**Background**

Music schools and their students need a full-size classical guitar with six nylon strings, played seated and without an amplifier. It must stay in tune through a lesson and be repairable with ordinary spare parts. A mid-sized works will build 5,000 a year.

**Goals**

- Tuned E2, A2, D3, G3, B3, E4, on a 650 mm scale with 19 frets in equal temperament. Twelve frets lie clear of the body, and fret 12 is within 0.2 mm of its place.
- A flat fingerboard, 52 mm wide at the nut. Neck and fingerboard together are at most 26 mm thick up to fret 7.
- At pitch, the strings clear fret 12 by 3 mm (treble) to 4 mm (bass).
- Each string is tuned alone by finger and thumb, with at most 0.2 N m and at most 2.5 mm of string per turn. It stays where it is left.
- Loud enough unamplified to fill a classroom.

**Constraints**

- The strings are a standard set, 0.72 to 1.12 mm thick. At pitch they pull 420 N in all, without a break for years; the tightest pulls 80 N.
- Mass at most 1.8 kg.
- It fits the usual full-size case, which has room for 1,020 mm of length, 380 mm of width at the lower bout and 115 mm of depth.
- Worn tuners can be replaced by common classical sets: three a side, in 10 mm bores at 35 mm centres.
- It can be refretted with stock wire for a 0.58 mm slot.
- It is built and kept at 45 to 55% humidity. In a dry winter the fingerboard may shrink, but no fret end may stand out and catch the hand.

The designer's answer:

## What 420 N does to a light box

The strings never let go, so the load is steady. It acts in three places.

- **Neck.** At the nut the strings run about 11.6 mm above the centroid of neck and fingerboard: 420 × 11.6 = 4.9 N m.
- **Body joint.** The pull passes 10 mm above the soundboard: 420 × 10 = 4.2 N m, which turns the neck's inner end down into the box. Carried 60 mm on to the first cross bar, that is 70 N.
- **Bridge.** The pull acts about 11.8 mm above the soundboard and tips the bridge forward with 5 N m.

Loudness asks for the opposite: a thin, light top. The struts under the top settle this conflict.

## Choices weighed

| Question | Chosen | Alternative | Why it loses |
|---|---|---|---|
| Stiffening the top | 2.5 mm cedar with seven fan struts | Plain thick top | Per 40 mm of width, a strut raises the second moment from 52 to about 260 mm⁴. A plain top needs 4.3 mm for that, and is 70% heavier against 20% |
| Neck to body | Sides let into slots in neck and heel, and wedged | Finished box with a fitted neck | An error of 0.1 mm over the 87.5 mm high joint moves the nut 0.37 mm and the string at fret 12 by 0.19 mm |
| Head | Separate board on a scarf joint | Neck and head from one blank | The head's tip lies 66 mm below the fingerboard's seat, so the blank must be 66 mm thick instead of 25 mm |
| Tuning | Worm and wheel, 16:1 | Plain pegs | A peg for the 10 mm bores needs 80 × 5.21 = 417 N mm for the tightest string, twice what the fingers may give |
| Sides | Three 1 mm veneers | 3 mm solid wood | At the 65 mm waist radius a veneer strains 0.8%, solid wood 2.3% |

## A top that is thin but held

Top and back are flat over the central 76 mm, where the blocks sit, and then fall on a 3,500 mm radius, 3 mm at the lower bout. The arch gives a drying top some rise to lose before it goes hollow. The struts are 5 mm high and feathered over 35 mm at each end. Two spruce bars, 7 × 14 mm, cross the top 9 mm from the edges of the 84 mm soundhole and keep it from sinking.

The rosewood bridge is 186 × 29 mm. Its glue line carries 420/5,394 = 0.08 MPa in shear and about 0.19 MPa in peel at the rear edge, or 0.42 MPa if the thin wings give and only the 84 mm tie block holds. Cedar parts across the grain at about 1.5 MPa.

## Neck and heel

With its fingerboard the neck is 22 mm thick at the nut and 23 mm near fret 7. At the nut the section is about 980 mm² and 3,460 mm³, so the stress is 420/980 + 4,900/3,460 = 1.8 MPa. That is low for mahogany, which crushes along the grain at about 45 MPa.

The head leans back 15°, so the strings press on the nut. Its scarf is about 58 mm long, and the thin end is glued between neck and fingerboard. Behind the neck block, a 12 mm thick foot runs on along the back, to 70 mm inside the body.

## Pitch: frets, nut and saddle

Fret n lies 650 × (1 − 2^(−n/12)) from the nut. The saddle stands 1.5 mm beyond the scale, because a pressed string is stretched and sounds sharp. The frets end 0.3 mm inside the board's edge.

The saddle lifts out of its slot by hand, so string height can be changed without touching a glued joint.

## Tuners that hold by friction

The worm has a pitch diameter of 7 mm and a lead of 1.89 mm, so its lead angle is 4.9°. With a friction coefficient of 0.15 the friction angle is about 9°, and the string cannot drive the worm back. One turn winds in π × 10.4/16 = 2.0 mm.

At the button the thread takes 75 N mm. Thrust and roller friction bring the estimate to about 0.14 N m.

## Pieces, materials and processes at 5,000 a year

| Pieces | Material | Process, and what it asks of the shape |
|---|---|---|
| Soundboard | Cedar | Two jointed boards, routed; the edge is trimmed on the closed box |
| Back, sides | Plywood faced with bubinga | Bent on forms, then routed; the back curves one way only |
| Rosette | Dyed maple | Cut from veneer, levelled in its channel |
| Linings | Beech | Steamed, bent, then notched |
| Struts, top bars, patches | Spruce | Routed or sawn; grain lengthwise |
| Neck, heel, head, tail block, back bars, wedges | Mahogany | Joints cut in square blanks, then contours routed; wedges sawn from strip |
| Bindings, tail strip, heel cap, overlay, bridge | Rosewood | Bindings bent; the rest sawn or routed |
| Fingerboard | Rosewood | All 19 slots cut in one stroke by a row of blades, whose spacers set the scale |
| Frets | Nickel silver | Stock wire, cut and bevelled; its small studs bite in the slot |
| Nut, saddle | Melamine | Milled; open grooves |
| Tuner plates, posts | DC01 and S355 steel | Stamped, nickelled; the posts' tabs are peened behind the plate |
| Worms, roller pins | 23MnB4 and 11SMnPb30 steel | Turned; the worm's steel is unleaded because its end is peened |
| Collars, wheels | C360 brass | Turned; wheels also broached and hobbed |
| Buttons, roller sleeves | ABS | Injection-moulded, the sleeves round their pins |

Strings, beech dowels, screws and washers are bought.

## Building from the soundboard up

1. Inlay the rosette; glue patches, struts and bars to the top.
2. Dowel and glue head and heel to the neck, add the overlay, and sand the neck as one.
3. Seat the neck on the soundboard and glue in the tail block. Stand the sides in their slots, drive the wedges and add the linings.
4. Glue on the barred back. Rout the edge rebates; fit tail strip, bindings and heel cap.
5. Glue on the fingerboard, press in the frets and level them.
6. Lacquer with the bridge's place masked, then glue the bridge to bare wood.
7. Screw on the tuners, fit nut and saddle, string and tune.

## Check against the brief

- **Scale and frets:** met as dimensioned, with fret 12 at 325.0 mm and level with the body's end. The 0.2 mm is to be measured on the first boards.
- **Fingerboard and neck:** met; flat, 52 mm at the nut, 23 mm thick at most up to fret 7, against 26 mm.
- **String height:** to be tested. Without tension it is 2.78 mm treble and 3.72 mm bass. I estimate that the pull adds about 0.2 mm, which gives 2.98 mm and 3.92 mm, so the treble falls just short of its 3 mm. The saddle must be 0.1 mm taller, for 3.03 mm and 3.97 mm.
- **Tuning:** 2.1 mm a turn on the thickest string against 2.5 mm, met. Self-locking by the worked angles. The torque of about 0.14 N m is to be tested against 0.2 N m, and so is staying in tune through a lesson, once the nylon has settled.
- **Loudness:** to be tested.
- **Steady 420 N:** stresses in the neck and the bridge's glue line are low by the sums above; creep over years is to be tested.
- **Mass:** met, 1.55 kg against 1.8 kg.
- **Case:** met; 997 mm long, 366 mm wide, about 103 mm deep over the strings, in a room of 1,020 × 380 × 115 mm.
- **Spares:** met; 10 mm bores at 35 mm, 0.58 mm fret slots, standard strings.
- **Humidity:** I estimate 0.2 mm of shrinkage a side against the frets' 0.3 mm; to be tested.
- **5,000 a year:** the processes suit it; not costed.

Four weak spots remain. The two arches leave the body 84 mm deep at the edge of the lower bout, against 90 mm on the centre line. Bars glued across the grain can crack a plate that gets too dry; how dry the cedar may get must be worked out before release. The neck cannot be taken off for repair. It also has no adjusting rod, so any bow must be corrected at frets or saddle. If creep bends it further than they can take up, it needs a stiffening rod. The buyer has yet to be asked about the fixed neck.

design.py (build123d, millimetres) builds the pieces and their assembly, and ends with product, the parts list, where each made piece names the folder of its shop programs. Part 1 of 2:

FILE: design.py
"""Full-size classical guitar. X runs across to the treble side, Y toward the head, Z out of the soundboard; the origin is on the soundboard at fret 12."""
from functools import cache
from math import acos, atan, comb, copysign, cos, degrees, floor, pi, radians, sqrt, tan

from build123d import *


LEAN = 35
TREBLE, BASS = 1, -1

# Body. Half the outline from the neck to the tail, as (straight, radius, angle)
OUTLINE = [(33, 120, 33), (5, 85, 70), (5, 230, 11), (5, 65, -59), (49, 145, 28), (5, 120, 79), (5, 275, 18)]
DEPTH = 90  # at heel and tail
ARCH_R, ARCH_FLAT = 3500, 76  # top and back are flat over the blocks, and arch 3 mm across the lower bout
TOP_T = BACK_T = 2.5
SIDE_T = 3  # three veneers
BINDING_T = 2
BINDING_H, TAIL_STRIP_W = 7, 8  # the rebate's floor is level, so the arch leaves the binding 4 high at the lower bout
HOLE_Y, HOLE_D = -146.5, 84
ROSETTE_OD, ROSETTE_ID, ROSETTE_T, GLUE = 133, 93, 0.8, 0.15

# Inside the body, all of it
LINING_T, LINING_H, NOTCH_PLAY = 4, 14, 0.4
TAIL_BLOCK_W, TAIL_BLOCK_T = ARCH_FLAT, 15
TOP_BARS, TOP_BAR_W, TOP_BAR_H = (-92, -201), 7, 14
BACK_BARS, BACK_BAR_W, BACK_BAR_H = (-144, -252, -360), 6, 12
BAR_END_H, BAR_END_L, SCALLOP_R = 5, 12, 100
STRUT_W, STRUT_H, STRUT_EAVES, STRUT_TIP, FEATHER_L = 5, 5, 3, 1, 35
FAN_FOCUS, FAN_START, FAN_STEP, FAN_LENGTHS = 60, -212, 6, (230, 210, 190, 175)
CLOSING_L, CLOSING_START, CLOSING_ANGLE = 120, (ARCH_FLAT / 2, -440), 25
PATCH_T, PATCH_W, HOLE_PATCH_L, HOLE_PATCH_X, UPPER_PATCH_L, UPPER_PATCH_Y = 2, 20, 100, 56, 110, -60

# Fingerboard, frets and nut
SCALE, FRETS = 650, 19
NUT_Y = SCALE / 2
NUT_W, JOINT_W = 52, 62
BOARD_T_NUT, BOARD_T_JOINT = 7, 5.5
FRET_W, FRET_H, FRET_BEVEL, SPLIT_FRET_X = 2, 1.1, 30, 19.5
FRET_INSET = 0.3  # the ends stay inside the board's edge in a dry season
FRET_SLOT_W, FRET_SLOT_DEEP = 0.58, 2  # the standard 0.023 inch sawn slot for 2 mm fret wire
TANG_W, TANG_H = 0.6, 1.5  # stock fret wire; its studs, 0.9 across, sink 0.16 into each wall and are left off
NUT_T, NUT_H, NUT_R, NUT_ACTION, GROOVE_PLAY = 6, 9.2, 4, 1.4, 0.08

# Neck and Spanish heel. D-sections as (y and z of the chord, y and z of the crown, half width)
NECK_BLANK = 25
SHAFT = [(NUT_Y, 1, NUT_Y, -15, NUT_W / 2), (100, 1, 100, -17, 29.5)]
HEEL = [SHAFT[1], (60, 1, 70, -17.3, 30.5), (5, 1, 45, -17.5, 30), (-28, 28, 28, -22, 34), (-1, -5, 26, -40, 33), (-1, -55, 24, -65, 22),
        (-1, BACK_T - DEPTH, 22, BACK_T - DEPTH, 14)]  # control sections of a Bezier sweep
BLOCK_L, FOOT_L, FOOT_T = 32, 70, 12
WEB_W, SLOT_W, WEDGE_ANGLE, WEDGE_DRAW = 12, 7, 6, 2.5  # the wedge may seat so much deeper or shallower
HEEL_DOWEL_D, HEEL_DOWEL_L, HEEL_DOWEL_Y = 6, 25, (-20, 14)
SCARF_DOWEL_D, SCARF_DOWEL_L, SCARF_DOWEL_X, SCARF_DOWEL_Y, DOWEL_ROOM = 4, 10, 10, -40, 0.5
SIDE_START, BINDING_START, LINING_START = (WEB_W + SLOT_W) / 2, HEEL[-1][4], JOINT_W / 2 + 0.5
NECK_STOP, NECK_CUT = JOINT_W / 2 + 9, JOINT_W / 2 + 14  # along the rim: the rebate of the closed box stops at the first, and the loose pieces have it out to the second

# Head: y runs along its face from the back of the nut
HEAD_ANGLE, HEAD_T, OVERLAY_T = 15, 17, 2
HEAD_W, HEAD_TAPER, FLARE_Y, FLARE_R = 69.5, 1.5, 4, 55  # width at the middle rollers
THROAT = [(10, 3.5, 16, -11), (28, 1, 34, -24), (44, 1, 44, -55)]  # control sections that blend the neck into the head
SHOULDER_Y, HEAD_L = 166, 190.5
CREST = [(22.5, 162.5, 2.2), (30, 172.5, 2), (24.5, 181.5, 5.5), (14, 171, 2.2), (17, 184, 1), (7, 186.5, 15)]  # (x, y, radius)
ROLLER_Y, ROLLER_PITCH, ROLLER_BORE, ROLLER_BORE_DEEP = 92, 35, 10, 31  # the standard classical machine head: 10 mm bores at 35 mm
WINDOW_IN, WINDOW_W, WINDOW_L, WINDOW_BOW, WINDOW_R, RAMP_L = 18, 17, 102, 4, 3.5, 19
PILOT_D, PILOT_DEEP, RELIEF_L, RELIEF_W, RELIEF_DEEP = 1.5, 7, 9, 3, 0.8

# Bridge: depths are measured back from its front edge, heights
BRIDGE_Y, BRIDGE_L, BRIDGE_W, BRIDGE_H = -319.5, 186, 29, 8.5
WING_EDGE, WING_CROWN, TIE_BLOCK_L, BRIDGE_NOSE_R, TIE_BLOCK_R = 2.5, 4, 84, 3, 1
VALLEY_FROM, VALLEY_TO, VALLEY_Z, TIE_HOLE_D, TIE_HOLE_Z = 10.5, 16.5, 4, 1.5, 5
SADDLE_Y, SADDLE_L, SADDLE_T, SADDLE_R, SADDLE_SEAT = -326.5, 80, 2.5, 1, 4
SADDLE_SLOT, SADDLE_LEAD, SADDLE_BASS, SADDLE_TREBLE = SADDLE_T + 0.03, 0.4, 8.6, 6  # a slip fit, with over half of the saddle in the slot

# Strings, sixth to first
GAUGES, NUT_SPAN, BRIDGE_SPAN = (1.12, 0.91, 0.76, 1.04, 0.83, 0.72), 43, 58
STRING_PULL, FIRST_STRING_PULL = 420, 80  # newtons at pitch: all six, and the tightest

# Tuning machines: x runs along the plate from the middle roller, z out of the head's side. The gears run greased. Plate, post and gear sizes
PLATE_FROM, PLATE_TO, PLATE_W, PLATE_T = -57, 69, 16, 1.5
PLATE_SCREWS, PLATE_SCREW_HOLE, PLATE_BORE = (-52, -14, 21, 64), 2.4, 6
MODULE, TEETH, SHIFT, PRESSURE, BACKLASH = 0.6, 16, 0.3, 20, 0.05
WORM_PD, WORM_L, LEAD, WORM_ROOT_W, WORM_X, WORM_Z = 7, 8, 1.89, 0.5, 8.5, 4.5
POST_W, POST_T, POST_BORE, TAB_W, PEEN, PEEN_H = 8, 2, 4, 5.5, 0.4, 0.5
PLAY, TAB_PLAY = 0.1, 0.15
SHAFT_D, SHAFT_END, SPIGOT_D, RIVET_D, RIVET_H = POST_BORE - PLAY, 29, 2.9, 4.5, 0.6
KNURL_D, KNURL_L = 3.4, 12.5  # the crests rise to 3.6: they pass the post, and bite 0.25 into the button
COLLAR_D, COLLAR_T, COLLAR_BORE, CHAMFER = 7.5, 1.5, 3, 0.4
BUTTON_L, BUTTON_H, BUTTON_T, BUTTON_R, BUTTON_NECK_D, BUTTON_NECK_L, BUTTON_SEAT, BUTTON_BORE = 22, 15, 7, 6.5, 6, 2, 12, KNURL_D - 0.05
WHEEL_W, HUB_D, SQUARE, THREAD_D, THREAD_DEEP, TAP_DRILL, TAP_DRILL_DEEP = 3.5, 8, 4, 2.5, 5.5, 2.05, 7
WASHER_D, WASHER_BORE, WASHER_T = 6, 2.7, 0.5  # ISO 7089 M2.5
PIN_D, PIN_L, SLEEVE_D, SLEEVE_L, STRING_HOLE_D = PLATE_BORE - PLAY, 28, ROLLER_BORE - 0.3, 30, 2

WORM_OD, WORM_ROOT_D, HELIX = WORM_PD + 2 * MODULE, WORM_PD - 2.5 * MODULE, degrees(atan(LEAD / pi / WORM_PD))
WHEEL_PD = MODULE * TEETH / cos(radians(HELIX))
WHEEL_OD = WHEEL_PD + 2 * MODULE * (1 + SHIFT)
WHEEL_Z = PLATE_T + PLAY
WHEEL_H = WORM_Z - PLAY + WHEEL_W / 2
SQUARE_L = WHEEL_H - 0.3
POST_Y = WORM_L / 2 + PLAY + POST_T / 2
COLLAR_Z = POST_Y + POST_T / 2 + PLAY
ROLLERS = (-ROLLER_PITCH, 0, ROLLER_PITCH)
POSTS = [(x + WORM_X, y) for x in ROLLERS for y in (-POST_Y, POST_Y)]
FRET_Y = {n: SCALE * 2 ** (-n / 12) - NUT_Y for n in range(1, FRETS + 1)}
NUT_X, BRIDGE_X = ([span * (k / 5 - 0.5) for k in range(6)] for span in (NUT_SPAN, BRIDGE_SPAN))
HEAD_AT = Pos(0, NUT_Y + NUT_T) * Rot(-HEAD_ANGLE, 0, 0)
SCARF = Plane(HEAD_AT).offset(-HEAD_T)
HEEL_DOWELS = [Pos(0, y, -NECK_BLANK) for y in HEEL_DOWEL_Y]
SCARF_DOWELS = [Pos(hand * SCARF_DOWEL_X, SCARF_DOWEL_Y, -HEAD_T) for hand in (TREBLE, BASS)]
UP, DOWN = (Align.CENTER, Align.CENTER, Align.MIN), (Align.CENTER, Align.CENTER, Align.MAX)


# Body


@cache
def rim(inset):
    """The treble half of the outline, from the neck to the tail, so far inside the sides' outer face."""
    with BuildLine() as line:
        at, way = Vector(0, -inset), Vector(1, 0)
        for straight, radius, angle in OUTLINE:
            at = Line(at, at + way * straight) @ 1
            arc = JernArc(at, way, radius - inset * copysign(1, angle), -angle)
            at, way = arc @ 1, arc % 1
        Line(at, (0, at.Y))
    return line.wire()


def crossing(inset, plane):
    """Where the rim crosses a plane, nearest the tail."""
    return min((Vector(v) for v in rim(inset).intersect(plane).vertices()), key=lambda v: v.Y)


def across(y):
    return Plane.XZ.offset(-y)


def run(inset, start, end):
    """The rim from x = start at the neck to x = end at the tail."""
    return rim(inset).trim(Vector(start, -inset), crossing(inset, Plane.YZ.offset(end)))


TAIL_Y, HALF_W = (rim(0) @ 1).Y, rim(0).bounding_box().max.X
INSIDE_H = DEPTH - TOP_T - BACK_T
TAIL_STRIP_L = DEPTH - 2 * BINDING_H
SIDE_RUN, BINDING_RUN = run(SIDE_T / 2, SIDE_START, TAIL_STRIP_W / 2), rim(BINDING_T / 2).trim(Vector(BINDING_START, -BINDING_T / 2), 1)
LINING_RUN = run(SIDE_T + LINING_T / 2, LINING_START, TAIL_BLOCK_W / 2 + 0.5)


def sag(x):
    """How far the soundboard has fallen at x. The back rises alike."""
    return ARCH_R - sqrt(ARCH_R**2 - max(abs(x) - ARCH_FLAT / 2, 0) ** 2)


def arch(z, end):
    """The soundboard's arch, from height z on the centre line out to x = end."""
    with BuildLine() as line:
        Line((0, z), (ARCH_FLAT / 2, z))
        TangentArc((ARCH_FLAT / 2, z), (end, z - sag(end)), tangent=(1, 0))
    return line.wire()


@cache
def layer(upper, lower):
    """All that lies between two such arches."""
    arches = arch(upper, HALF_W + 5), arch(lower, HALF_W + 5)
    with BuildPart() as slab:
        with BuildSketch(Plane.XZ):
            with BuildLine():
                add(arches)
                Line(arches[0] @ 1, arches[1] @ 1)
                mirror(about=Plane.YZ)
            make_face()
        extrude(amount=5 - TAIL_Y, both=True)
    return slab.part


def body_plan(inset):
    with BuildSketch() as plan:
        with BuildLine():
            add(rim(inset))
            mirror(about=Plane.YZ)
        make_face()
    return plan.sketch


def bent_strip(path, thick, high):
    """Hangs down from z = 0."""
    with BuildPart() as strip:
        with BuildSketch(Plane.YZ.shift_origin((0, (path @ 0).Y)).offset((path @ 0).X)):
            Rectangle(thick, high, align=(Align.CENTER, Align.MAX))
        sweep(path=path)
    return strip.part


def arched_plate(thick):
    """Its face is at z = 0, and its edge is the wall of the binding's rebate."""
    with BuildPart() as plate:
        extrude(body_plan(BINDING_T), BINDING_H, dir=(0, 0, -1))
        add(layer(0, -thick), mode=Mode.INTERSECT)
    return plate.part


def rosette_plan(play=0):
    with BuildSketch() as ring, Locations((0, HOLE_Y)):
        Circle(ROSETTE_OD / 2 + play)
        Circle(ROSETTE_ID / 2 - play, mode=Mode.SUBTRACT)
    return ring.sketch


def make_soundboard():
    """Two book-matched boards, jointed and glued before they are cut."""
    with BuildPart() as top:
        add(arched_plate(TOP_T))
        extrude(rosette_plan(GLUE), -ROSETTE_T, mode=Mode.SUBTRACT)
        with Locations((0, HOLE_Y)):
            Hole(HOLE_D / 2)
    return top.part


def make_rosette():
    with BuildPart() as rosette:
        extrude(rosette_plan(), -ROSETTE_T)
        add(layer(0, -TOP_T), mode=Mode.INTERSECT)
    return rosette.part


def make_back():
    return arched_plate(BACK_T)


def make_side():
    """Stands between top and back; the bindings' rebates leave it a tongue at each edge."""
    with BuildPart() as side:
        add(bent_strip(SIDE_RUN, SIDE_T, DEPTH / 2))
        add(layer(-TOP_T, -DEPTH), mode=Mode.INTERSECT)
        extrude(body_plan(-1) - body_plan(BINDING_T), BINDING_H, dir=(0, 0, -1), mode=Mode.SUBTRACT)
        mirror(about=Plane.XY.offset(-DEPTH / 2))
    return side.part


def make_binding(hand):
    """Scraped flush with the arch."""
    with BuildPart() as binding:
        add(bent_strip(BINDING_RUN, BINDING_T, BINDING_H))
        add(layer(0, -DEPTH), mode=Mode.INTERSECT)
        if hand == BASS:
            mirror(about=Plane.YZ, mode=Mode.REPLACE)
    return binding.part


def bar_end(y, width):
    """Half the bar's length, and how far its end reaches into the body."""
    end = floor(2 * min(crossing(SIDE_T, across(y + edge)).X for edge in (-width / 2, width / 2)) - 0.5) / 2
    return end, sag(end) + BAR_END_H


def make_lining(bars, width, hand):
    """Solid wood, steamed. The upper edge is levelled to the arch and notched for the bars."""
    with BuildPart() as lining:
        add(bent_strip(LINING_RUN, LINING_T, LINING_H))
        add(layer(0, -DEPTH), mode=Mode.INTERSECT)
        for y in bars:
            with Locations((0, y, -bar_end(y, width)[1] - GLUE)):
                Box(2 * HALF_W, width + 2 * NOTCH_PLAY, LINING_H, align=UP, mode=Mode.SUBTRACT)
        if hand == BASS:
            mirror(about=Plane.YZ, mode=Mode.REPLACE)
    return lining.part


def make_tail_block():
    with BuildPart() as block:
        with BuildSketch():
            with Locations((0, -TAIL_Y - SIDE_T)):
                add(body_plan(SIDE_T))
            Rectangle(TAIL_BLOCK_W, 2 * TAIL_BLOCK_T, mode=Mode.INTERSECT)
        extrude(amount=INSIDE_H, dir=(0, 0, 1))
    return block.part


def make_bar(y, width, high):
    """Lies on its side. The arched edge at y = 0 is glued; the scalloped ends go into the linings."""
    end, low = bar_end(y, width)
    scallop = sqrt(SCALLOP_R**2 - (SCALLOP_R - high + low) ** 2)
    with BuildPart() as bar:
        with BuildSketch():
            with BuildLine():
                add(arch(0, end))
                Polyline((end, -sag(end)), (end, -low), (end - BAR_END_L, -low))
                TangentArc((end - BAR_END_L, -low), (end - BAR_END_L - scallop, -high), tangent=(-1, 0))
                Line((end - BAR_END_L - scallop, -high), (0, -high))
                mirror(about=Plane.YZ)
            make_face()
        extrude(amount=width / 2, both=True)
    return bar.part


STRUT_SECTION = [(-STRUT_W / 2, 0), (STRUT_W / 2, 0), (STRUT_W / 2, STRUT_EAVES), (0, STRUT_H), (-STRUT_W / 2, STRUT_EAVES)]


def strut_profile(length, angle):
    """Feathered at both ends. The glued edge has the share of the arch that falls to a strut at that angle to the bars."""
    end = length / 2
    rise = round(sag(ARCH_FLAT / 2 + end * cos(radians(angle))), 1)
    with BuildSketch(Plane.XZ) as profile:
        with BuildLine():
            ThreePointArc((-end, rise), (0, 0), (end, rise)) if rise else Line((-end, 0), (end, 0))
            back = [(end, rise), (end, rise + STRUT_TIP), (end - FEATHER_L, STRUT_H)]
            Polyline(*back, *((-x, z) for x, z in back[::-1]))
        make_face()
    return profile.sketch


def make_strut(length, angle):
    with BuildPart() as strut:
        with BuildSketch(Plane.YZ):
            Polygon(*STRUT_SECTION, align=None)
        extrude(amount=length / 2, both=True)
        extrude(strut_profile(length, angle), STRUT_W, both=True, mode=Mode.INTERSECT)
    return strut.part


def make_patch(length):
    with BuildPart() as patch:
        Box(length, PATCH_W, PATCH_T)
    return patch.part


def make_tail_strip():
    with BuildPart() as strip:
        Box(TAIL_STRIP_W, SIDE_T, TAIL_STRIP_L)
    return strip.part


def make_dowel(d, length):
    with BuildPart() as dowel:
        Cylinder(d / 2, length)
        chamfer(dowel.edges().filter_by(GeomType.CIRCLE), CHAMFER)
    return dowel.part


# Neck


def section(y, z, crown_y, crown_z, half):
    chord, side, rise = Vector(0, y, z), Vector(half, 0), Vector(0, crown_y - y, crown_z - z) * 4 / 3
    with BuildLine() as line:
        Bezier(chord - side, chord - side + rise, chord + side + rise, chord + side)
        Line(chord + side, chord - side)
    return Face(line.wire())


@cache
def carved(*rows):
    with BuildPart() as wood:
        loft([section(*row) for row in rows])
    return wood.part


def on_head(y, z):
    return tuple((HEAD_AT.inverse() * Pos(0, y, z)).position)[1:]


def flare(y):
    return NUT_W / 2 + FLARE_R - sqrt(FLARE_R**2 - max(y - FLARE_Y, 0) ** 2)


def bezier(rows, steps):
    n = len(rows) - 1
    return [tuple(sum(comb(n, k) * t**k * (1 - t) ** (n - k) * value for k, value in enumerate(column)) for column in zip(*rows)) for t in (j / steps for j in range(steps + 1))]


HEEL_ROWS = bezier(HEEL, 16)
THROAT_ROWS = [(*row, flare(row[0])) for row in bezier([(*on_head(*SHAFT[0][:2]), *on_head(*SHAFT[0][2:4])), *THROAT], 12)]


def slot_back(x):
    """The slanted wall of the side's slot, on which the wedge bears."""
    return -SLOT_W / 2 * (1 + 1 / cos(radians(WEDGE_ANGLE))) - (x - SIDE_START) * tan(radians(WEDGE_ANGLE))


def block_plan():
    """The neck block, and the web that ties it to the heel between the sides' slots."""
    root = Vector(SIDE_START, -SLOT_W / 2)
    wall = root + Vector(0, -SLOT_W / 2).rotate(Axis.Z, -WEDGE_ANGLE)
    with BuildSketch() as plan:
        with BuildLine():
            Line((0, 0), (SIDE_START, 0))
            TangentArc((SIDE_START, 0), wall, tangent=(-1, 0))
            Polyline(wall, (JOINT_W / 2, slot_back(JOINT_W / 2)), (JOINT_W / 2, -BLOCK_L), (0, -BLOCK_L))
            mirror(about=Plane.YZ)
        make_face()
    return plan.sketch


@cache
def neck_and_heel():
    with BuildPart() as neck:
        add(carved(*HEEL_ROWS))
        add(carved(*SHAFT))
        split(bisect_by=Plane.XZ, keep=Keep.BOTTOM)
        split(bisect_by=Plane.XY, keep=Keep.BOTTOM)
        extrude(block_plan(), DEPTH - BACK_T, dir=(0, 0, -1))
        with Locations(*HEEL_DOWELS):
            Cylinder(HEEL_DOWEL_D / 2, HEEL_DOWEL_L + 2 * DOWEL_ROOM, mode=Mode.SUBTRACT)
    return neck.part


def make_neck():
    with BuildPart() as neck:
        add(neck_and_heel())
        split(bisect_by=Plane.XY.offset(-NECK_BLANK))
        split(bisect_by=SCARF, keep=Keep.BOTTOM)
        with Locations((0, -BINDING_T - BLOCK_L / 2)):  # ledge for the soundboard
            Box(JOINT_W, BLOCK_L, TOP_T, align=DOWN, mode=Mode.SUBTRACT)
        with Locations(*(HEAD_AT * at for at in SCARF_DOWELS)):
            Hole(SCARF_DOWEL_D / 2, SCARF_DOWEL_L / 2 + DOWEL_ROOM)
    return neck.part


def make_heel():
    with BuildPart() as heel:
        add(neck_and_heel())
        split(bisect_by=Plane.XY.offset(-NECK_BLANK), keep=Keep.BOTTOM)
        with Locations((0, -(BLOCK_L + FOOT_L) / 2, BACK_T - DEPTH)):
            Box(JOINT_W, FOOT_L - BLOCK_L, FOOT_T, align=UP)
    return heel.part


def make_heel_cap():
    chord, _, crown, _, half = HEEL[-1]
    with BuildPart() as cap:
        with BuildSketch():
            add(section(chord, 0, crown, 0, half))
            with Locations((0, (chord - BINDING_T) / 2)):
                Rectangle(2 * half, chord + BINDING_T)
        extrude(amount=BACK_T, dir=(0, 0, 1))
    return cap.part


WEDGE_NOSE, WEDGE_TAIL = SIDE_START + WEDGE_DRAW, JOINT_W / 2 - WEDGE_DRAW
WEDGE_SECTION = [(WEDGE_NOSE, slot_back(WEDGE_NOSE)), (WEDGE_TAIL, slot_back(WEDGE_TAIL)), (WEDGE_TAIL, -SIDE_T), (WEDGE_NOSE, -SIDE_T)]


def make_wedge():
    with BuildPart() as wedge:
        with BuildSketch():
            Polygon(*WEDGE_SECTION, align=None)
        extrude(amount=INSIDE_H / 2, both=True)
    return wedge.part


# Head


def head_edge(y):
    return HEAD_W / 2 + (y - ROLLER_Y) * tan(radians(HEAD_TAPER))


def tuner_at(hand):
    """The middle of the head's side, overlay included, at the middle roller."""
    return Pos(hand * HEAD_W / 2, ROLLER_Y, (OVERLAY_T - HEAD_T) / 2) * Rot(0, 0, -hand * HEAD_TAPER) * Plane((0, 0), (0, 1, 0), (hand, 0, 0)).location


def head_plan(start):
    with BuildSketch() as plan:
        with BuildLine():
            Polyline((0, start), (head_edge(start), start), (head_edge(SHOULDER_Y), SHOULDER_Y))
            FilletPolyline((head_edge(SHOULDER_Y), SHOULDER_Y), *(p[:2] for p in CREST), (0, HEAD_L), radius=[p[2] for p in CREST])
            mirror(about=Plane.YZ)
        make_face()
    return plan.sketch

def window(hand, z):
    """A string slot at height z; its lower end is a ramp."""
    top, bottom = WINDOW_L / 2 - WINDOW_BOW, WINDOW_BOW - WINDOW_L / 2 - RAMP_L * (z + HEAD_T) / (HEAD_T + OVERLAY_T)
    with BuildSketch() as slot:
        with BuildLine():
            SagittaArc((-WINDOW_W / 2, top), (WINDOW_W / 2, top), WINDOW_BOW)
            Line((WINDOW_W / 2, top), (WINDOW_W / 2, bottom))
            SagittaArc((WINDOW_W / 2, bottom), (-WINDOW_W / 2, bottom), WINDOW_BOW)
            Line((-WINDOW_W / 2, bottom), (-WINDOW_W / 2, top))
        make_face()
        fillet(slot.vertices(), WINDOW_R)
    return Pos(hand * HEAD_W / 2, ROLLER_Y, z) * Rot(0, 0, -hand * HEAD_TAPER) * Pos(-hand * WINDOW_IN, 0) * slot.face()


def make_head():
    with BuildPart() as head:
        add(HEAD_AT.inverse() * carved(*SHAFT))
        add(carved(*THROAT_ROWS))
        with Locations((0, THROAT[-1][0] - 1 + HEAD_L / 2, 0.5)):
            Box(HEAD_W + 10, HEAD_L, HEAD_T + 1, align=DOWN)
        extrude(head_plan(-ROLLER_Y), HEAD_T, dir=(0, 0, -1), mode=Mode.INTERSECT)
        split(bisect_by=Plane(HEAD_AT.inverse()), keep=Keep.BOTTOM)  # seat of fingerboard and nut
        with Locations(*SCARF_DOWELS):
            Hole(SCARF_DOWEL_D / 2)
        for hand in (TREBLE, BASS):
            loft([window(hand, -HEAD_T), window(hand, 0)], mode=Mode.SUBTRACT)
            with Locations(*(tuner_at(hand) * Pos(x, 0) for x in ROLLERS)):
                Hole(ROLLER_BORE / 2, ROLLER_BORE_DEEP)
            with Locations(*(tuner_at(hand) * Pos(x, 0) for x in PLATE_SCREWS)):
                Hole(PILOT_D / 2, PILOT_DEEP)
            with BuildSketch(Plane(tuner_at(hand))), Locations(*POSTS):  # room for the posts' peened tabs
                SlotOverall(RELIEF_L, RELIEF_W)
            extrude(amount=RELIEF_DEEP, both=True, mode=Mode.SUBTRACT)
    return head.part


def flared_plan(start):
    """The head's outline, hollowed in to the width of the nut."""
    with BuildSketch() as plan:
        add(head_plan(start))
        for hand in (TREBLE, BASS):
            with Locations((hand * (NUT_W / 2 + FLARE_R), FLARE_Y)):
                Circle(FLARE_R, mode=Mode.SUBTRACT)
                Rectangle(2 * FLARE_R, FLARE_Y - start, align=(Align.CENTER, Align.MAX), mode=Mode.SUBTRACT)
    return plan.sketch


def make_overlay():
    with BuildPart() as overlay:
        extrude(flared_plan(-OVERLAY_T), OVERLAY_T, dir=(0, 0, 1))
        split(bisect_by=Plane.XZ.rotated((HEAD_ANGLE, 0, 0)), keep=Keep.BOTTOM)  # bears flat on the nut
        for hand in (TREBLE, BASS):
            loft([window(hand, 0), window(hand, OVERLAY_T)], mode=Mode.SUBTRACT)
    return overlay.part


# Fingerboard, frets, nut and bridge


def board_half(y):
    return (JOINT_W + (NUT_W - JOINT_W) * y / NUT_Y) / 2


def board_top(y):
    return BOARD_T_JOINT + (BOARD_T_NUT - BOARD_T_JOINT) * y / NUT_Y


def board_plan():
    with BuildSketch() as plan:
        Polygon(*((hand * board_half(y), y) for hand, y in ((BASS, HOLE_Y), (TREBLE, HOLE_Y), (TREBLE, NUT_Y), (BASS, NUT_Y))), align=None)
        with Locations((0, HOLE_Y)):
            Circle(HOLE_D / 2, mode=Mode.SUBTRACT)
    return plan.sketch


def make_fingerboard():
    with BuildPart() as board:
        extrude(board_plan(), BOARD_T_NUT + 1)
        split(bisect_by=Plane((0, 0, BOARD_T_JOINT), z_dir=(0, BOARD_T_JOINT - BOARD_T_NUT, NUT_Y)), keep=Keep.BOTTOM)
        with Locations(*((0, y, board_top(y)) for y in FRET_Y.values())):
            Box(2 * JOINT_W, FRET_SLOT_W, 2 * FRET_SLOT_DEEP, mode=Mode.SUBTRACT)
    return board.part


def fret_length(n):
    """The soundhole parts the last fret in two."""
    half = board_half(FRET_Y[n]) - FRET_INSET
    return round(half - SPLIT_FRET_X if n == FRETS else 2 * half, 1)


def fret_wire():
    with BuildSketch(Plane.YZ) as wire:
        with BuildLine():
            ThreePointArc((FRET_W / 2, 0), (0, FRET_H), (-FRET_W / 2, 0))
            Line((-FRET_W / 2, 0), (FRET_W / 2, 0))
        make_face()
        Rectangle(TANG_W, TANG_H, align=(Align.CENTER, Align.MAX))
    return wire.sketch


def make_fret(n):
    """The tang is cut square; the crown's ends are bevelled, and their corners rounded in the tumbler."""
    end = fret_length(n) / 2
    with BuildPart() as fret:
        extrude(fret_wire(), end, both=True)
        for hand in (TREBLE, BASS):
            split(bisect_by=Plane((hand * end, 0, 0), z_dir=(hand, 0, tan(radians(FRET_BEVEL)))), keep=Keep.BOTTOM)
    return fret.part


GROOVE_D = [gauge + GROOVE_PLAY for gauge in GAUGES]
GROOVE_Z = BOARD_T_NUT + NUT_ACTION


def make_nut():
    with BuildPart() as nut:
        Box(NUT_W, NUT_T, NUT_H, align=(Align.CENTER, Align.MIN, Align.MIN))
        fillet(nut.edges().filter_by(Axis.X).group_by(Axis.Z)[-1].sort_by(Axis.Y)[-1], NUT_R)
        for x, d in zip(NUT_X, GROOVE_D):  # the grooves fall away at the head's angle
            with BuildSketch(Pos(x, 0, GROOVE_Z) * Rot(90 - HEAD_ANGLE, 0, 0)), Locations((0, NUT_T / 2)):
                SlotOverall(NUT_T, d, rotation=90)
            extrude(amount=2 * NUT_T, both=True, mode=Mode.SUBTRACT)
    return nut.part


SADDLE_IN = BRIDGE_Y - SADDLE_Y


def make_bridge():
    with BuildPart() as bridge:
        with BuildSketch(Plane.YZ):
            with BuildLine():
                ThreePointArc((0, WING_EDGE), (-BRIDGE_W / 2, WING_CROWN), (-BRIDGE_W, WING_EDGE))
                Polyline((-BRIDGE_W, WING_EDGE), (-BRIDGE_W, 0), (0, 0), (0, WING_EDGE))
            make_face()
        extrude(amount=BRIDGE_L / 2, both=True)
        with BuildSketch(Plane.YZ) as block:
            Rectangle(BRIDGE_W, BRIDGE_H, align=(Align.MAX, Align.MIN))
            fillet(block.vertices().group_by(Axis.Y)[-1].sort_by(Axis.X)[-1], BRIDGE_NOSE_R)
            fillet(block.vertices().group_by(Axis.Y)[-1].sort_by(Axis.X)[0], TIE_BLOCK_R)
        extrude(amount=TIE_BLOCK_L / 2, both=True)
        extrude(bridge.faces().sort_by(Axis.Z)[0], 1)
        add(layer(0, -TOP_T), mode=Mode.SUBTRACT)  # the sole follows the arch
        with Locations((0, -(VALLEY_FROM + VALLEY_TO) / 2, VALLEY_Z)):
            Box(TIE_BLOCK_L, VALLEY_TO - VALLEY_FROM, BRIDGE_H, align=UP, mode=Mode.SUBTRACT)
        fillet(bridge.edges(Select.LAST).filter_by(Axis.X).group_by(Axis.Z)[-1], TIE_BLOCK_R)
        with Locations((0, -SADDLE_IN, SADDLE_SEAT)):
            Box(TIE_BLOCK_L, SADDLE_SLOT, BRIDGE_H, align=UP, mode=Mode.SUBTRACT)
        with Locations(across(-BRIDGE_W)), Locations(*((x, TIE_HOLE_Z) for x in BRIDGE_X)):
            Hole(TIE_HOLE_D / 2, BRIDGE_W - VALLEY_TO)
    return bridge.part


def saddle_top(x):
    return (SADDLE_BASS + SADDLE_TREBLE) / 2 + (SADDLE_TREBLE - SADDLE_BASS) * x / SADDLE_L


def make_saddle():
    with BuildPart() as saddle:
        with BuildSketch(Plane.XZ):
            Polygon((-SADDLE_L / 2, 0), (SADDLE_L / 2, 0), (SADDLE_L / 2, SADDLE_TREBLE), (-SADDLE_L / 2, SADDLE_BASS), align=None)
        extrude(amount=SADDLE_T / 2, both=True)
        fillet(saddle.edges().sort_by(SortBy.LENGTH)[-2:], SADDLE_R)
        chamfer(saddle.edges().filter_by(Axis.X).group_by(Axis.Z)[0], SADDLE_LEAD)
    return saddle.part


# Tuning machines


def make_plate():
    with BuildPart() as plate:
        with BuildSketch():
            with Locations(((PLATE_FROM + PLATE_TO) / 2, 0)):
                SlotOverall(PLATE_TO - PLATE_FROM, PLATE_W)
            with Locations(*((x, 0) for x in ROLLERS)):
                Circle(PLATE_BORE / 2, mode=Mode.SUBTRACT)
            with Locations(*((x, 0) for x in PLATE_SCREWS)):
                Circle(PLATE_SCREW_HOLE / 2, mode=Mode.SUBTRACT)
            with Locations(*POSTS):
                Rectangle(TAB_W + TAB_PLAY, POST_T + TAB_PLAY, mode=Mode.SUBTRACT)
        extrude(amount=PLATE_T)
    return plate.part


TAB_TAIL = (TAB_W + 2 * PEEN) * (POST_T + PEEN) * PEEN_H / (TAB_W * POST_T)


def post_plan(tab):
    with BuildSketch() as plan:
        with BuildLine():
            ThreePointArc((POST_W / 2, 0), (0, POST_W / 2), (-POST_W / 2, 0))
            Polyline((POST_W / 2, 0), (POST_W / 2, -WORM_Z), (TAB_W / 2, -WORM_Z), (TAB_W / 2, -WORM_Z - tab), (0, -WORM_Z - tab))
            mirror(about=Plane.YZ)
        make_face()
        Circle(POST_BORE / 2, mode=Mode.SUBTRACT)
    return plan.sketch


def make_post(peened=True):
    with BuildPart() as post:
        extrude(post_plan(PLATE_T if peened else PLATE_T + TAB_TAIL), POST_T / 2, both=True)
        if peened:
            with Locations((0, -WORM_Z - PLATE_T - PEEN_H / 2)):
                Box(TAB_W + 2 * PEEN, PEEN_H, POST_T + PEEN)
    return post.part


RIVET_TAIL = RIVET_H * (RIVET_D / SPIGOT_D) ** 2


def make_worm(peened=True):
    """One right-hand start; the knurled end takes the button."""
    flank = (WORM_OD - WORM_ROOT_D + 0.2) / 2 * tan(radians(PRESSURE))
    with BuildPart() as turn:
        with BuildSketch(Plane.XZ):
            Polygon((WORM_ROOT_D / 2, -WORM_ROOT_W / 2), (WORM_OD / 2 + 0.1, -WORM_ROOT_W / 2 - flank),
                    (WORM_OD / 2 + 0.1, WORM_ROOT_W / 2 + flank), (WORM_ROOT_D / 2, WORM_ROOT_W / 2), align=None)
        with BuildLine():
            Helix(LEAD, LEAD, WORM_PD / 2)
        sweep(is_frenet=True)
    with BuildPart() as worm:
        Cylinder(WORM_OD / 2, WORM_L, rotation=(0, 0, 90))
        for k in range(-4, 3):
            add(Pos(0, 0, (k + 0.5) * LEAD) * turn.part, mode=Mode.SUBTRACT)
        with Locations((0, 0, COLLAR_Z)):
            Cylinder(SHAFT_D / 2, COLLAR_Z + SHAFT_END - KNURL_L, align=DOWN)
            Cylinder(KNURL_D / 2, COLLAR_Z + SHAFT_END, align=DOWN)
            Cylinder(SPIGOT_D / 2, COLLAR_T + (0 if peened else RIVET_TAIL), align=UP)
        chamfer(worm.faces().sort_by(Axis.Z)[0].edges(), CHAMFER)
        if peened:
            with Locations((0, 0, COLLAR_Z + COLLAR_T)):
                Cylinder(RIVET_D / 2, RIVET_H, align=UP)
    return worm.part


def make_collar():
    with BuildPart() as collar:
        Cylinder(COLLAR_D / 2, COLLAR_T, align=UP)
        chamfer(collar.edges().sort_by(Axis.Z)[-1], CHAMFER)
        Hole(COLLAR_BORE / 2)
    return collar.part


def make_button():
    """A flattened pillow on a round neck; the mouth of its bore is at z = 0."""
    with BuildPart() as button:
        with BuildSketch(Plane.XZ) as half:
            with Locations((0, -BUTTON_NECK_L)):
                Rectangle(BUTTON_L / 2, BUTTON_H, align=(Align.MIN, Align.MAX))
            fillet(half.vertices().group_by(Axis.X)[-1], BUTTON_R)
        revolve()
        add(button.part.transform_geometry(Matrix([[1, 0, 0, 0], [0, BUTTON_T / BUTTON_L, 0, 0], [0, 0, 1, 0]])), mode=Mode.REPLACE)
        Cylinder(BUTTON_NECK_D / 2, BUTTON_SEAT / 2, align=DOWN)
        Hole(BUTTON_BORE / 2, BUTTON_SEAT)
    return button.part


def tooth_gap():
    """The involute gap that faces +x."""
    pitch, pressure = WHEEL_PD / 2, radians(PRESSURE)
    base, root = pitch * cos(pressure), WHEEL_OD / 2 - 2.25 * MODULE
    half = (MODULE * (pi / 2 - 2 * SHIFT * tan(pressure)) + BACKLASH) / WHEEL_PD - (tan(pressure) - pressure)
    radii = [base + (WHEEL_OD / 2 + 0.05 - base) * k / 3 for k in range(4)]
    flank = [Vector(r, 0).rotate(Axis.Z, degrees(half + tan(acos(base / r)) - acos(base / r))) for r in radii]
    with BuildSketch() as gap:
        with BuildLine():
            Polyline((root, 0), Vector(root, 0).rotate(Axis.Z, degrees(half)), flank[0])
            Spline(*flank)
            Line(flank[-1], (WHEEL_OD / 2 + 0.3, 0))
            mirror(about=Plane.XZ)
        make_face()
    return gap.sketch


def make_wheel():
    twist = degrees(WHEEL_W * tan(radians(HELIX)) / (WHEEL_PD / 2))
    with BuildSketch(Plane.XY.offset(WHEEL_H - WHEEL_W)) as teeth:
        Circle(WHEEL_OD / 2)
        with PolarLocations(0, TEETH, start_angle=-twist / 2):
            add(tooth_gap(), mode=Mode.SUBTRACT)
    with BuildPart() as wheel:
        add(Solid.extrude_linear_with_rotation(teeth.sketch.face(), (0, 0, WHEEL_H - WHEEL_W), (0, 0, WHEEL_W), twist))
        Cylinder(HUB_D / 2, WHEEL_H - WHEEL_W, align=UP)
        Box(SQUARE, SQUARE, WHEEL_H, align=UP, mode=Mode.SUBTRACT)
    return wheel.part


def make_roller_pin():
    """Knurled inside the sleeve; the plate's back is at z = 0."""
    with BuildPart() as pin:
        with Locations((0, 0, WHEEL_Z)):
            Cylinder(PIN_D / 2, PIN_L + WHEEL_Z, align=DOWN)
            Box(SQUARE - PLAY, SQUARE - PLAY, SQUARE_L, align=UP)
        with Locations((0, 0, WHEEL_Z + SQUARE_L)):
            Hole(THREAD_D / 2, THREAD_DEEP)
            Hole(TAP_DRILL / 2, TAP_DRILL_DEEP)
        with Locations((0, 0, -WINDOW_IN)):
            Cylinder(STRING_HOLE_D / 2, SLEEVE_D, rotation=(90, 0, 0), mode=Mode.SUBTRACT)
    return pin.part


def make_sleeve():
    with BuildPart() as sleeve:
        with Locations((0, 0, -PLAY)):
            Cylinder(SLEEVE_D / 2, SLEEVE_L - PLAY, align=DOWN)
        chamfer(sleeve.edges().sort_by(Axis.Z)[0], CHAMFER)
        Hole(PIN_D / 2, PIN_L)
        with Locations((0, 0, -WINDOW_IN)):
            Cylinder(STRING_HOLE_D / 2, SLEEVE_D + 1, rotation=(90, 0, 0), mode=Mode.SUBTRACT)
    return sleeve.part


def make_screw(d, length, head_d, head_h, point=0):
    """A bought pan head screw with a cross recess."""
    with BuildPart() as screw:
        Cylinder(head_d / 2, head_h, align=UP)
        fillet(screw.edges().sort_by(Axis.Z)[-1], head_h / 2)
        with Locations((0, 0, head_h)), PolarLocations(0, 2, angular_range=180):
            Box(head_d / 2, d / 4, head_h, mode=Mode.SUBTRACT)
        Cylinder(d / 2, length - point, align=DOWN)
        if point:
            with Locations((0, 0, point - length)):
                Cone(0.2, d / 2, point, align=DOWN)
    return screw.part


def make_washer():
    with BuildPart() as washer:
        Cylinder(WASHER_D / 2, WASHER_T, align=UP)
        Hole(WASHER_BORE / 2)
    return washer.part


if __name__ == "__main__":
    HANDS = (TREBLE, BASS)
    FLIP = Rot(0, 180, 0)
    OVER = Pos(0, 0, -DEPTH) * FLIP  # from the soundboard to the back
    side, wedge, plate, post, worm, collar, button = make_side(), make_wedge(), make_plate(), make_post(), make_worm(), make_collar(), make_button()
    wheel, pin, sleeve, washer, wheel_screw, plate_screw = make_wheel(), make_roller_pin(), make_sleeve(), make_washer(), make_screw(2.5, 5, 5, 2.1), make_screw(2.2, 8, 4.2, 1.8, 1.8)
    fan = [make_strut(length, 90 - k * FAN_STEP) for k, length in enumerate(FAN_LENGTHS)]

    def under(x, y, angle, depth=0):
        """On the soundboard's underside, tilted with the arch."""
        return Pos(x, y, -TOP_T - sag(x)) * Rot(0, degrees(atan(sag(x + 0.5) - sag(x - 0.5))), 0) * Rot(0, 0, angle) * FLIP * Pos(0, 0, depth)

    def fan_at(k):
        reach = (FAN_FOCUS - FAN_START) / cos(radians(k * FAN_STEP)) + FAN_LENGTHS[abs(k)] / 2
        middle = Vector(0, FAN_FOCUS) + Vector(0, -reach).rotate(Axis.Z, k * FAN_STEP)
        return under(middle.X, middle.Y, 90 + k * FAN_STEP)

    def fret_at(n, x=0):
        return Pos(x, FRET_Y[n], board_top(FRET_Y[n]))

    closing = Vector(CLOSING_START) + Vector(CLOSING_L / 2, 0).rotate(Axis.Z, CLOSING_ANGLE)
    top_bar_at = [Pos(0, y, -TOP_T) * Rot(90, 0, 0) for y in TOP_BARS]
    back_bar_at = [OVER * Pos(0, y, -BACK_T) * Rot(90, 0, 0) for y in BACK_BARS]
    top_lining_at, back_lining_at = Pos(0, 0, -TOP_T), OVER * Pos(0, 0, -BACK_T)

    # One machine a string, sixth to first: the outer strings go to the rollers nearest the nut
    machines = [*((BASS, x) for x in ROLLERS), *((TREBLE, x) for x in ROLLERS[::-1])]
    plate_at = [HEAD_AT * tuner_at(hand) for hand in (BASS, TREBLE)]
    roller_at = [HEAD_AT * tuner_at(hand) * Pos(x, 0) for hand, x in machines]
    worm_at = [at * Plane((WORM_X, 0, PLATE_T + WORM_Z), (-1, 0, 0), (0, hand, 0)).location for at, (hand, x) in zip(roller_at, machines)]
    post_at = [at * Pos(WORM_X, hand * y, PLATE_T + WORM_Z) * Rot(90, 0, 0) for at, (hand, x) in zip(roller_at, machines) for y in (POST_Y, -POST_Y)]

    assembly = Compound(children=[
        Location() * make_soundboard(),  # Soundboard-1
        Location() * make_rosette(),  # Rosette-1
        OVER * make_back(),  # Back-1
        *[at * side for at in (Location(), OVER)],  # Side
        *[at * make_binding(TREBLE) for at in (Location(), OVER)],  # Binding
        *[at * make_binding(BASS) for at in (Location(), OVER)],  # Mirrored binding
        Pos(0, TAIL_Y + SIDE_T / 2, -DEPTH / 2) * make_tail_strip(),  # Tail strip-1
        Pos(0, TAIL_Y + SIDE_T, BACK_T - DEPTH) * make_tail_block(),  # Tail block-1
        top_lining_at * make_lining(TOP_BARS, TOP_BAR_W, TREBLE),  # Treble top lining-1
        top_lining_at * make_lining(TOP_BARS, TOP_BAR_W, BASS),  # Bass top lining-1
        back_lining_at * make_lining(BACK_BARS, BACK_BAR_W, BASS),  # Treble back lining-1
        back_lining_at * make_lining(BACK_BARS, BACK_BAR_W, TREBLE),  # Bass back lining-1
        top_bar_at[0] * make_bar(TOP_BARS[0], TOP_BAR_W, TOP_BAR_H),  # Upper harmonic bar-1
        top_bar_at[1] * make_bar(TOP_BARS[1], TOP_BAR_W, TOP_BAR_H),  # Lower harmonic bar-1
        back_bar_at[0] * make_bar(BACK_BARS[0], BACK_BAR_W, BACK_BAR_H),  # Upper back bar-1
        back_bar_at[1] * make_bar(BACK_BARS[1], BACK_BAR_W, BACK_BAR_H),  # Middle back bar-1
        back_bar_at[2] * make_bar(BACK_BARS[2], BACK_BAR_W, BACK_BAR_H),  # Lower back bar-1
        fan_at(0) * fan[0],  # Centre fan strut-1
        *[fan_at(hand) * fan[1] for hand in HANDS],  # Inner fan strut
        *[fan_at(2 * hand) * fan[2] for hand in HANDS],  # Middle fan strut
        *[fan_at(3 * hand) * fan[3] for hand in HANDS],  # Outer fan strut
        *[under(hand * closing.X, closing.Y, hand * CLOSING_ANGLE) * make_strut(CLOSING_L, CLOSING_ANGLE) for hand in HANDS],  # Closing strut
        *[under(hand * HOLE_PATCH_X, HOLE_Y, 90, PATCH_T / 2) * make_patch(HOLE_PATCH_L) for hand in HANDS],  # Soundhole patch
        under(0, UPPER_PATCH_Y, 0, PATCH_T / 2 + sag(UPPER_PATCH_L / 2)) * make_patch(UPPER_PATCH_L),  # Upper patch-1
        Location() * make_neck(),  # Neck-1
        Location() * make_heel(),  # Heel-1

        *[Pos(0, 0, -TOP_T - INSIDE_H / 2) * turn * wedge for turn in (Rot(), FLIP)],  # Wedge
        Pos(0, 0, -DEPTH) * make_heel_cap(),  # Heel cap-1
        HEAD_AT * make_head(),  # Head-1
        HEAD_AT * make_overlay(),  # Head overlay-1
        *[at * make_dowel(HEEL_DOWEL_D, HEEL_DOWEL_L) for at in HEEL_DOWELS],  # Heel dowel
        *[HEAD_AT * at * make_dowel(SCARF_DOWEL_D, SCARF_DOWEL_L) for at in SCARF_DOWELS],  # Scarf dowel
        Location() * make_fingerboard(),  # Fingerboard-1
        fret_at(1) * make_fret(1),  # Fret 1-1
        fret_at(2) * make_fret(2),  # Fret 2-1
        fret_at(3) * make_fret(3),  # Fret 3-1
        fret_at(4) * make_fret(4),  # Fret 4-1
        fret_at(5) * make_fret(5),  # Fret 5-1
        fret_at(6) * make_fret(6),  # Fret 6-1
        fret_at(7) * make_fret(7),  # Fret 7-1
        fret_at(8) * make_fret(8),  # Fret 8-1
        fret_at(9) * make_fret(9),  # Fret 9-1
        fret_at(10) * make_fret(10),  # Fret 10-1
        fret_at(11) * make_fret(11),  # Fret 11-1
        fret_at(12) * make_fret(12),  # Fret 12-1
        fret_at(13) * make_fret(13),  # Fret 13-1
        fret_at(14) * make_fret(14),  # Fret 14-1
        fret_at(15) * make_fret(15),  # Fret 15-1
        fret_at(16) * make_fret(16),  # Fret 16-1
        fret_at(17) * make_fret(17),  # Fret 17-1
        fret_at(18) * make_fret(18),  # Fret 18-1
        *[fret_at(19, hand * (SPLIT_FRET_X + fret_length(19) / 2)) * make_fret(19) for hand in HANDS],  # Fret 19
        Pos(0, NUT_Y) * make_nut(),  # Nut-1
        Pos(0, BRIDGE_Y) * make_bridge(),  # Bridge-1
        Pos(0, SADDLE_Y, SADDLE_SEAT) * make_saddle(),  # Saddle-1
        *[at * plate for at in plate_at],  # Tuner plate
        *[at * Pos(x, 0, PLATE_T) * plate_screw for at in plate_at for x in PLATE_SCREWS],  # Plate screw
        *[at * post for at in post_at],  # Worm post
        *[at * worm for at in worm_at],  # Worm
        *[at * Pos(0, 0, COLLAR_Z) * collar for at in worm_at],  # Collar
        *[at * Pos(0, 0, BUTTON_SEAT - SHAFT_END) * button for at in worm_at],  # Button
        *[at * Pos(0, 0, WHEEL_Z) * wheel for at in roller_at],  # Worm wheel
        *[at * pin for at in roller_at],  # Roller pin
        *[at * sleeve for at in roller_at],  # Roller sleeve
        *[at * Pos(0, 0, WHEEL_Z + WHEEL_H) * washer for at in roller_at],  # Wheel washer
        *[at * Pos(0, 0, WHEEL_Z + WHEEL_H + WASHER_T) * wheel_screw for at in roller_at],  # Wheel screw
    ])
    lean = Rot(0, LEAN, 0) * Rot(90, 0, 0)
    POSE = Pos(0, 0, -(lean * rim(0)).bounding_box().min.Z) * lean
    assembly.locate(POSE)

    def at(x, y, z, frame=Location()):
        return [round(v, 3) for v in (POSE * frame * Pos(x, y, z)).position]

    def way(x, y, z, frame=Location()):
        return [round(v, 5) for v in (POSE * frame * Pos(x, y, z)).position - (POSE * frame).position]

    def string(k):
        """Hitched round the tie block, over saddle and nut, two turns round the roller and through its hole."""
        hand, r, x = machines[k][0], GAUGES[k] / 2, BRIDGE_X[k]
        rear, mouth, top, crest = BRIDGE_Y - BRIDGE_W - r, BRIDGE_Y - VALLEY_TO + r, BRIDGE_H + r, SADDLE_SEAT + saddle_top(x) + r
        hitch = [(x - 3, rear - 2, top - 2), (x + r, rear, top - 1), (x + r, rear + 2, top + r), (x - r, rear + 6, top + 2 * r), (x + 2 * r, mouth - 1, top + r),
                 (x + 2 * r, mouth + 1.5, TIE_HOLE_Z + 1), (x - 2 * r, mouth + 1.5, TIE_HOLE_Z + 1), (x - 2 * r, mouth - 1, top), (x + r, rear + 6, top), (x - r, rear + 1, top),
                 (x, rear, TIE_HOLE_Z + 1), (x, rear + 1, TIE_HOLE_Z), (x, mouth - 1, TIE_HOLE_Z), (x, mouth, TIE_HOLE_Z + 0.3)]
        span = [(x, SADDLE_Y - 1, crest - 0.2), (x, SADDLE_Y, crest), *((NUT_X[k], NUT_Y + y, GROOVE_Z + r - y * tan(radians(HEAD_ANGLE))) for y in (0, 0.5, NUT_R))]
        points = [Vector(at(*p)) for p in hitch + span]
        coil = [roller_at[k] * Rot(0, 0, -hand * 60 * n) * Pos(0, hand * (SLEEVE_D / 2 + r), (1.5 if k in (0, 5) else -2.6) * (1 - n / 12) - WINDOW_IN) for n in range(12)]
        hole = [Vector(at(0, hand * y, -WINDOW_IN, roller_at[k])) for y in (SLEEVE_D / 2 - 1, -SLEEVE_D / 2)]
        points += [Vector(at(0, 0, 0, place)) for place in coil] + hole
        ways = [(b - a).normalized() for a, b in zip(points[:1] + points, points[1:] + points[-1:])]
        bodies = ["frame"] * (len(hitch + span) + 1) + [f"roller {k + 1}"] * (len(coil + hole) - 1)
        return {"d": GAUGES[k], "finish": "silver" if k < 3 else "clear", "through": [[body, list(p), [round(v, 5) for v in w]] for body, p, w in zip(bodies, points, ways)]}

    def made(material, finish, *names, **more):
        return {name: {"folder": name.lower().replace(" ", "_"), "material": material, "finish": finish, **more} for name in names}

    def copies(name, *numbers):
        return [f"{name}-{n}" for n in numbers]

    def joined(kind, one, *others):
        return [[one, other, kind] for other in others]

    def put(names, direction, travel=20):
        return {"put": [names] if isinstance(names, str) else names, "from": direction, "travel": travel}

    def tuner(n):
        """Builds one set of three aside, and screws it to the head."""
        steps, out = [{"put": [f"Tuner plate-{n + 1}"]}], way(0, 0, 1, plate_at[n])
        for k in range(3 * n + 1, 3 * n + 4):
            front, rear = way(0, 0, 1, worm_at[k - 1]), way(0, 0, -1, worm_at[k - 1])
            steps += [{"group": f"key {k}", "steps": [{"put": [f"Worm-{k}"]}, put(f"Worm post-{2 * k - 1}", front), put(f"Collar-{k}", front), put(f"Worm post-{2 * k}", rear, 30), put(f"Button-{k}", rear)]},
                      put(f"@key {k}", out), {"put": [f"Worm wheel-{k}"], "path": [way(-3, 0, 0, plate_at[n]), way(0, 0, 20, plate_at[n])]},
                      # the sleeve is moulded round its pin, not pushed on
                      {"group": f"roller {k}", "steps": [{"put": [f"Roller pin-{k}"]}, put(f"Roller sleeve-{k}", way(0, 0, -1, plate_at[n]), 30)]},
                      put(f"@roller {k}", way(0, 0, -1, plate_at[n])), put(f"Wheel washer-{k}", out), put(f"Wheel screw-{k}", out)]
        return [{"group": f"tuner {n + 1}", "steps": steps}, put(f"@tuner {n + 1}", out, 40), put(copies("Plate screw", *range(4 * n + 1, 4 * n + 5)), out)]

    FRONT, BEHIND, HEAD_FACE, SIX, WEDGE_DRIVE = way(0, 0, 1), way(0, 0, -1), way(0, 0, 1, HEAD_AT), range(1, 7), JOINT_W / 2 - WEDGE_NOSE + 0.5
    WIND_TORQUE = round(FIRST_STRING_PULL * (SLEEVE_D + GAUGES[-1]) / 2)
    bindings = ["Binding-1", "Mirrored binding-1", "Mirrored binding-2", "Binding-2"]  # treble and bass on top, then on the back
    heel_dowels, scarf_dowels = copies("Heel dowel", 1, 2), copies("Scarf dowel", 1, 2)
    top_linings, back_linings = (["Treble top lining-1", "Bass top lining-1"], ["Treble back lining-1", "Bass back lining-1"])
    top_bars, back_bars = ["Upper harmonic bar-1", "Lower harmonic bar-1"], ["Upper back bar-1", "Middle back bar-1", "Lower back bar-1"]
    braces = ["Centre fan strut-1", "Upper patch-1", *(f"{name}-{n}" for name in ("Inner fan strut", "Middle fan strut", "Outer fan strut", "Closing strut", "Soundhole patch") for n in (1, 2))]
    frets = [f"Fret {n}-1" for n in FRET_Y] + [f"Fret {FRETS}-2"]

    product = {
        "name": "Classical guitar",
        "yearly": 5000,
        "pieces": {
            **made("cedar", "#e6a850 cedar varnish", "Soundboard"),
            **made("maple", "#8f9060", "Rosette"),  # a mosaic of dyed woods
            **made("plywood", "#4a2418 mahogany", "Back", "Side"),  # faced with bubinga
            **made("beech", "beech", "Treble top lining", "Bass top lining", "Treble back lining", "Bass back lining"),
            **made("spruce", "spruce", "Upper harmonic bar", "Lower harmonic bar", "Centre fan strut", "Inner fan strut", "Middle fan strut", "Outer fan strut", "Closing strut", "Soundhole patch", "Upper patch"),
            **made("mahogany", "mahogany", "Upper back bar", "Middle back bar", "Lower back bar", "Tail block", "Neck", "Heel", "Wedge", "Head"),
            **made("rosewood", "#2b1a14 rosewood", "Binding", "Mirrored binding", "Tail strip", "Heel cap", "Head overlay", "Bridge"),
            **made("rosewood", "#3d2e30 rosewood", "Fingerboard"),
            **made("nickel silver", "nickel", *(f"Fret {n}" for n in FRET_Y)),
            **made("melamine", "white plastic", "Nut", "Saddle"),
            **made("steel DC01", "nickel", "Tuner plate"),
            **made("structural steel S355", "nickel", "Worm post", set=True),  # the cold-forming strip S355MC
            **made("bolt steel 23MnB4", "nickel", "Worm", set=True),
            **made("free-cutting steel 11SMnPb30", "nickel", "Roller pin"),
            **made("brass C360", "nickel", "Collar"),
            **made("brass C360", "brass", "Worm wheel"),
            **made("ABS", "white plastic", "Button", "Roller sleeve"),
            "Heel dowel": {"bought": "beech dowel 6 x 25", "material": "beech", "finish": "beech"},
            "Scarf dowel": {"bought": "beech dowel 4 x 10", "material": "beech", "finish": "beech"},
            "Plate screw": {"bought": "TAPPING 2.2x8"},
            "Wheel washer": {"bought": "ISO7089 M2.5"},
            "Wheel screw": {"bought": "ISO7045 M2.5x5"},  # turns with its wheel, and is set with thread lock
        },
        "bodies": {"frame": ["Neck-1"],
                   **{f"key {k}": [f"Worm-{k}", f"Collar-{k}", f"Button-{k}"] for k in SIX},
                   **{f"roller {k}": [f"{name}-{k}" for name in ("Roller pin", "Roller sleeve", "Worm wheel", "Wheel washer", "Wheel screw")] for k in SIX}},
        "joins": [
            *joined("glue", "Soundboard-1", "Rosette-1", "Neck-1", "Tail block-1", "Fingerboard-1", "Bridge-1", "Side-1", "Side-2", *top_linings, *bindings[:2], *top_bars, *braces),
            *(join for n in (1, 2) for join in joined("glue", f"Side-{n}", "Neck-1", "Heel-1", "Tail block-1", "Tail strip-1", f"Wedge-{n}", top_linings[n - 1], back_linings[n - 1], *bindings[n - 1::2])),
            *(join for n in (1, 2) for join in joined("glue", f"Wedge-{n}", "Neck-1", "Heel-1")),
            *(join for lining in top_linings + back_linings for join in joined("glue", lining, *(top_bars if lining in top_linings else back_bars))),
            *joined("glue", "Back-1", "Heel-1", "Tail block-1", "Side-1", "Side-2", *bindings[2:], *back_linings, *back_bars),
            *joined("glue", "Tail block-1", "Tail strip-1"),
            *joined("glue", "Heel-1", "Neck-1", "Heel cap-1", *heel_dowels),
            *joined("glue", "Neck-1", "Head-1", "Fingerboard-1", *heel_dowels, *scarf_dowels),
            *joined("glue", "Head-1", "Head overlay-1", "Fingerboard-1", "Nut-1", *scarf_dowels),  # the nut takes only a spot
            *joined("press", "Fingerboard-1", *frets),
            *joined("rests", "Saddle-1", "Bridge-1"),  # slips into its slot by hand, and the strings hold it down
            *([f"Worm post-{k + 1}", f"Tuner plate-{k // 6 + 1}", "stake"] for k in range(12)),
            *(join for k in SIX for join in ([f"Worm-{k}", f"Collar-{k}", "stake"], [f"Worm-{k}", f"Button-{k}", "press"], [f"Roller sleeve-{k}", f"Roller pin-{k}", "overmould"])),
        ],
        "joints": [*({"name": f"button {k}", "type": "hinge", "on": "frame", "moves": f"key {k}", "at": at(0, 0, 0, place), "axis": way(0, 0, 1, place)} for k, place in zip(SIX, worm_at)),
                   *({"name": f"wind {k}", "type": "hinge", "on": "frame", "moves": f"roller {k}", "at": at(0, 0, 0, place), "axis": way(0, 0, -hand, place)} for k, place, (hand, x) in zip(SIX, roller_at, machines))],
        "couples": [{"follows": f"wind {k}", "drive": f"button {k}", "ratio": 1 / TEETH, "between": [f"Worm wheel-{k}", f"Worm-{k}"]} for k in SIX],
        "cables": [string(k) for k in range(6)],  # a bought set, three wound and three plain nylon, put on last
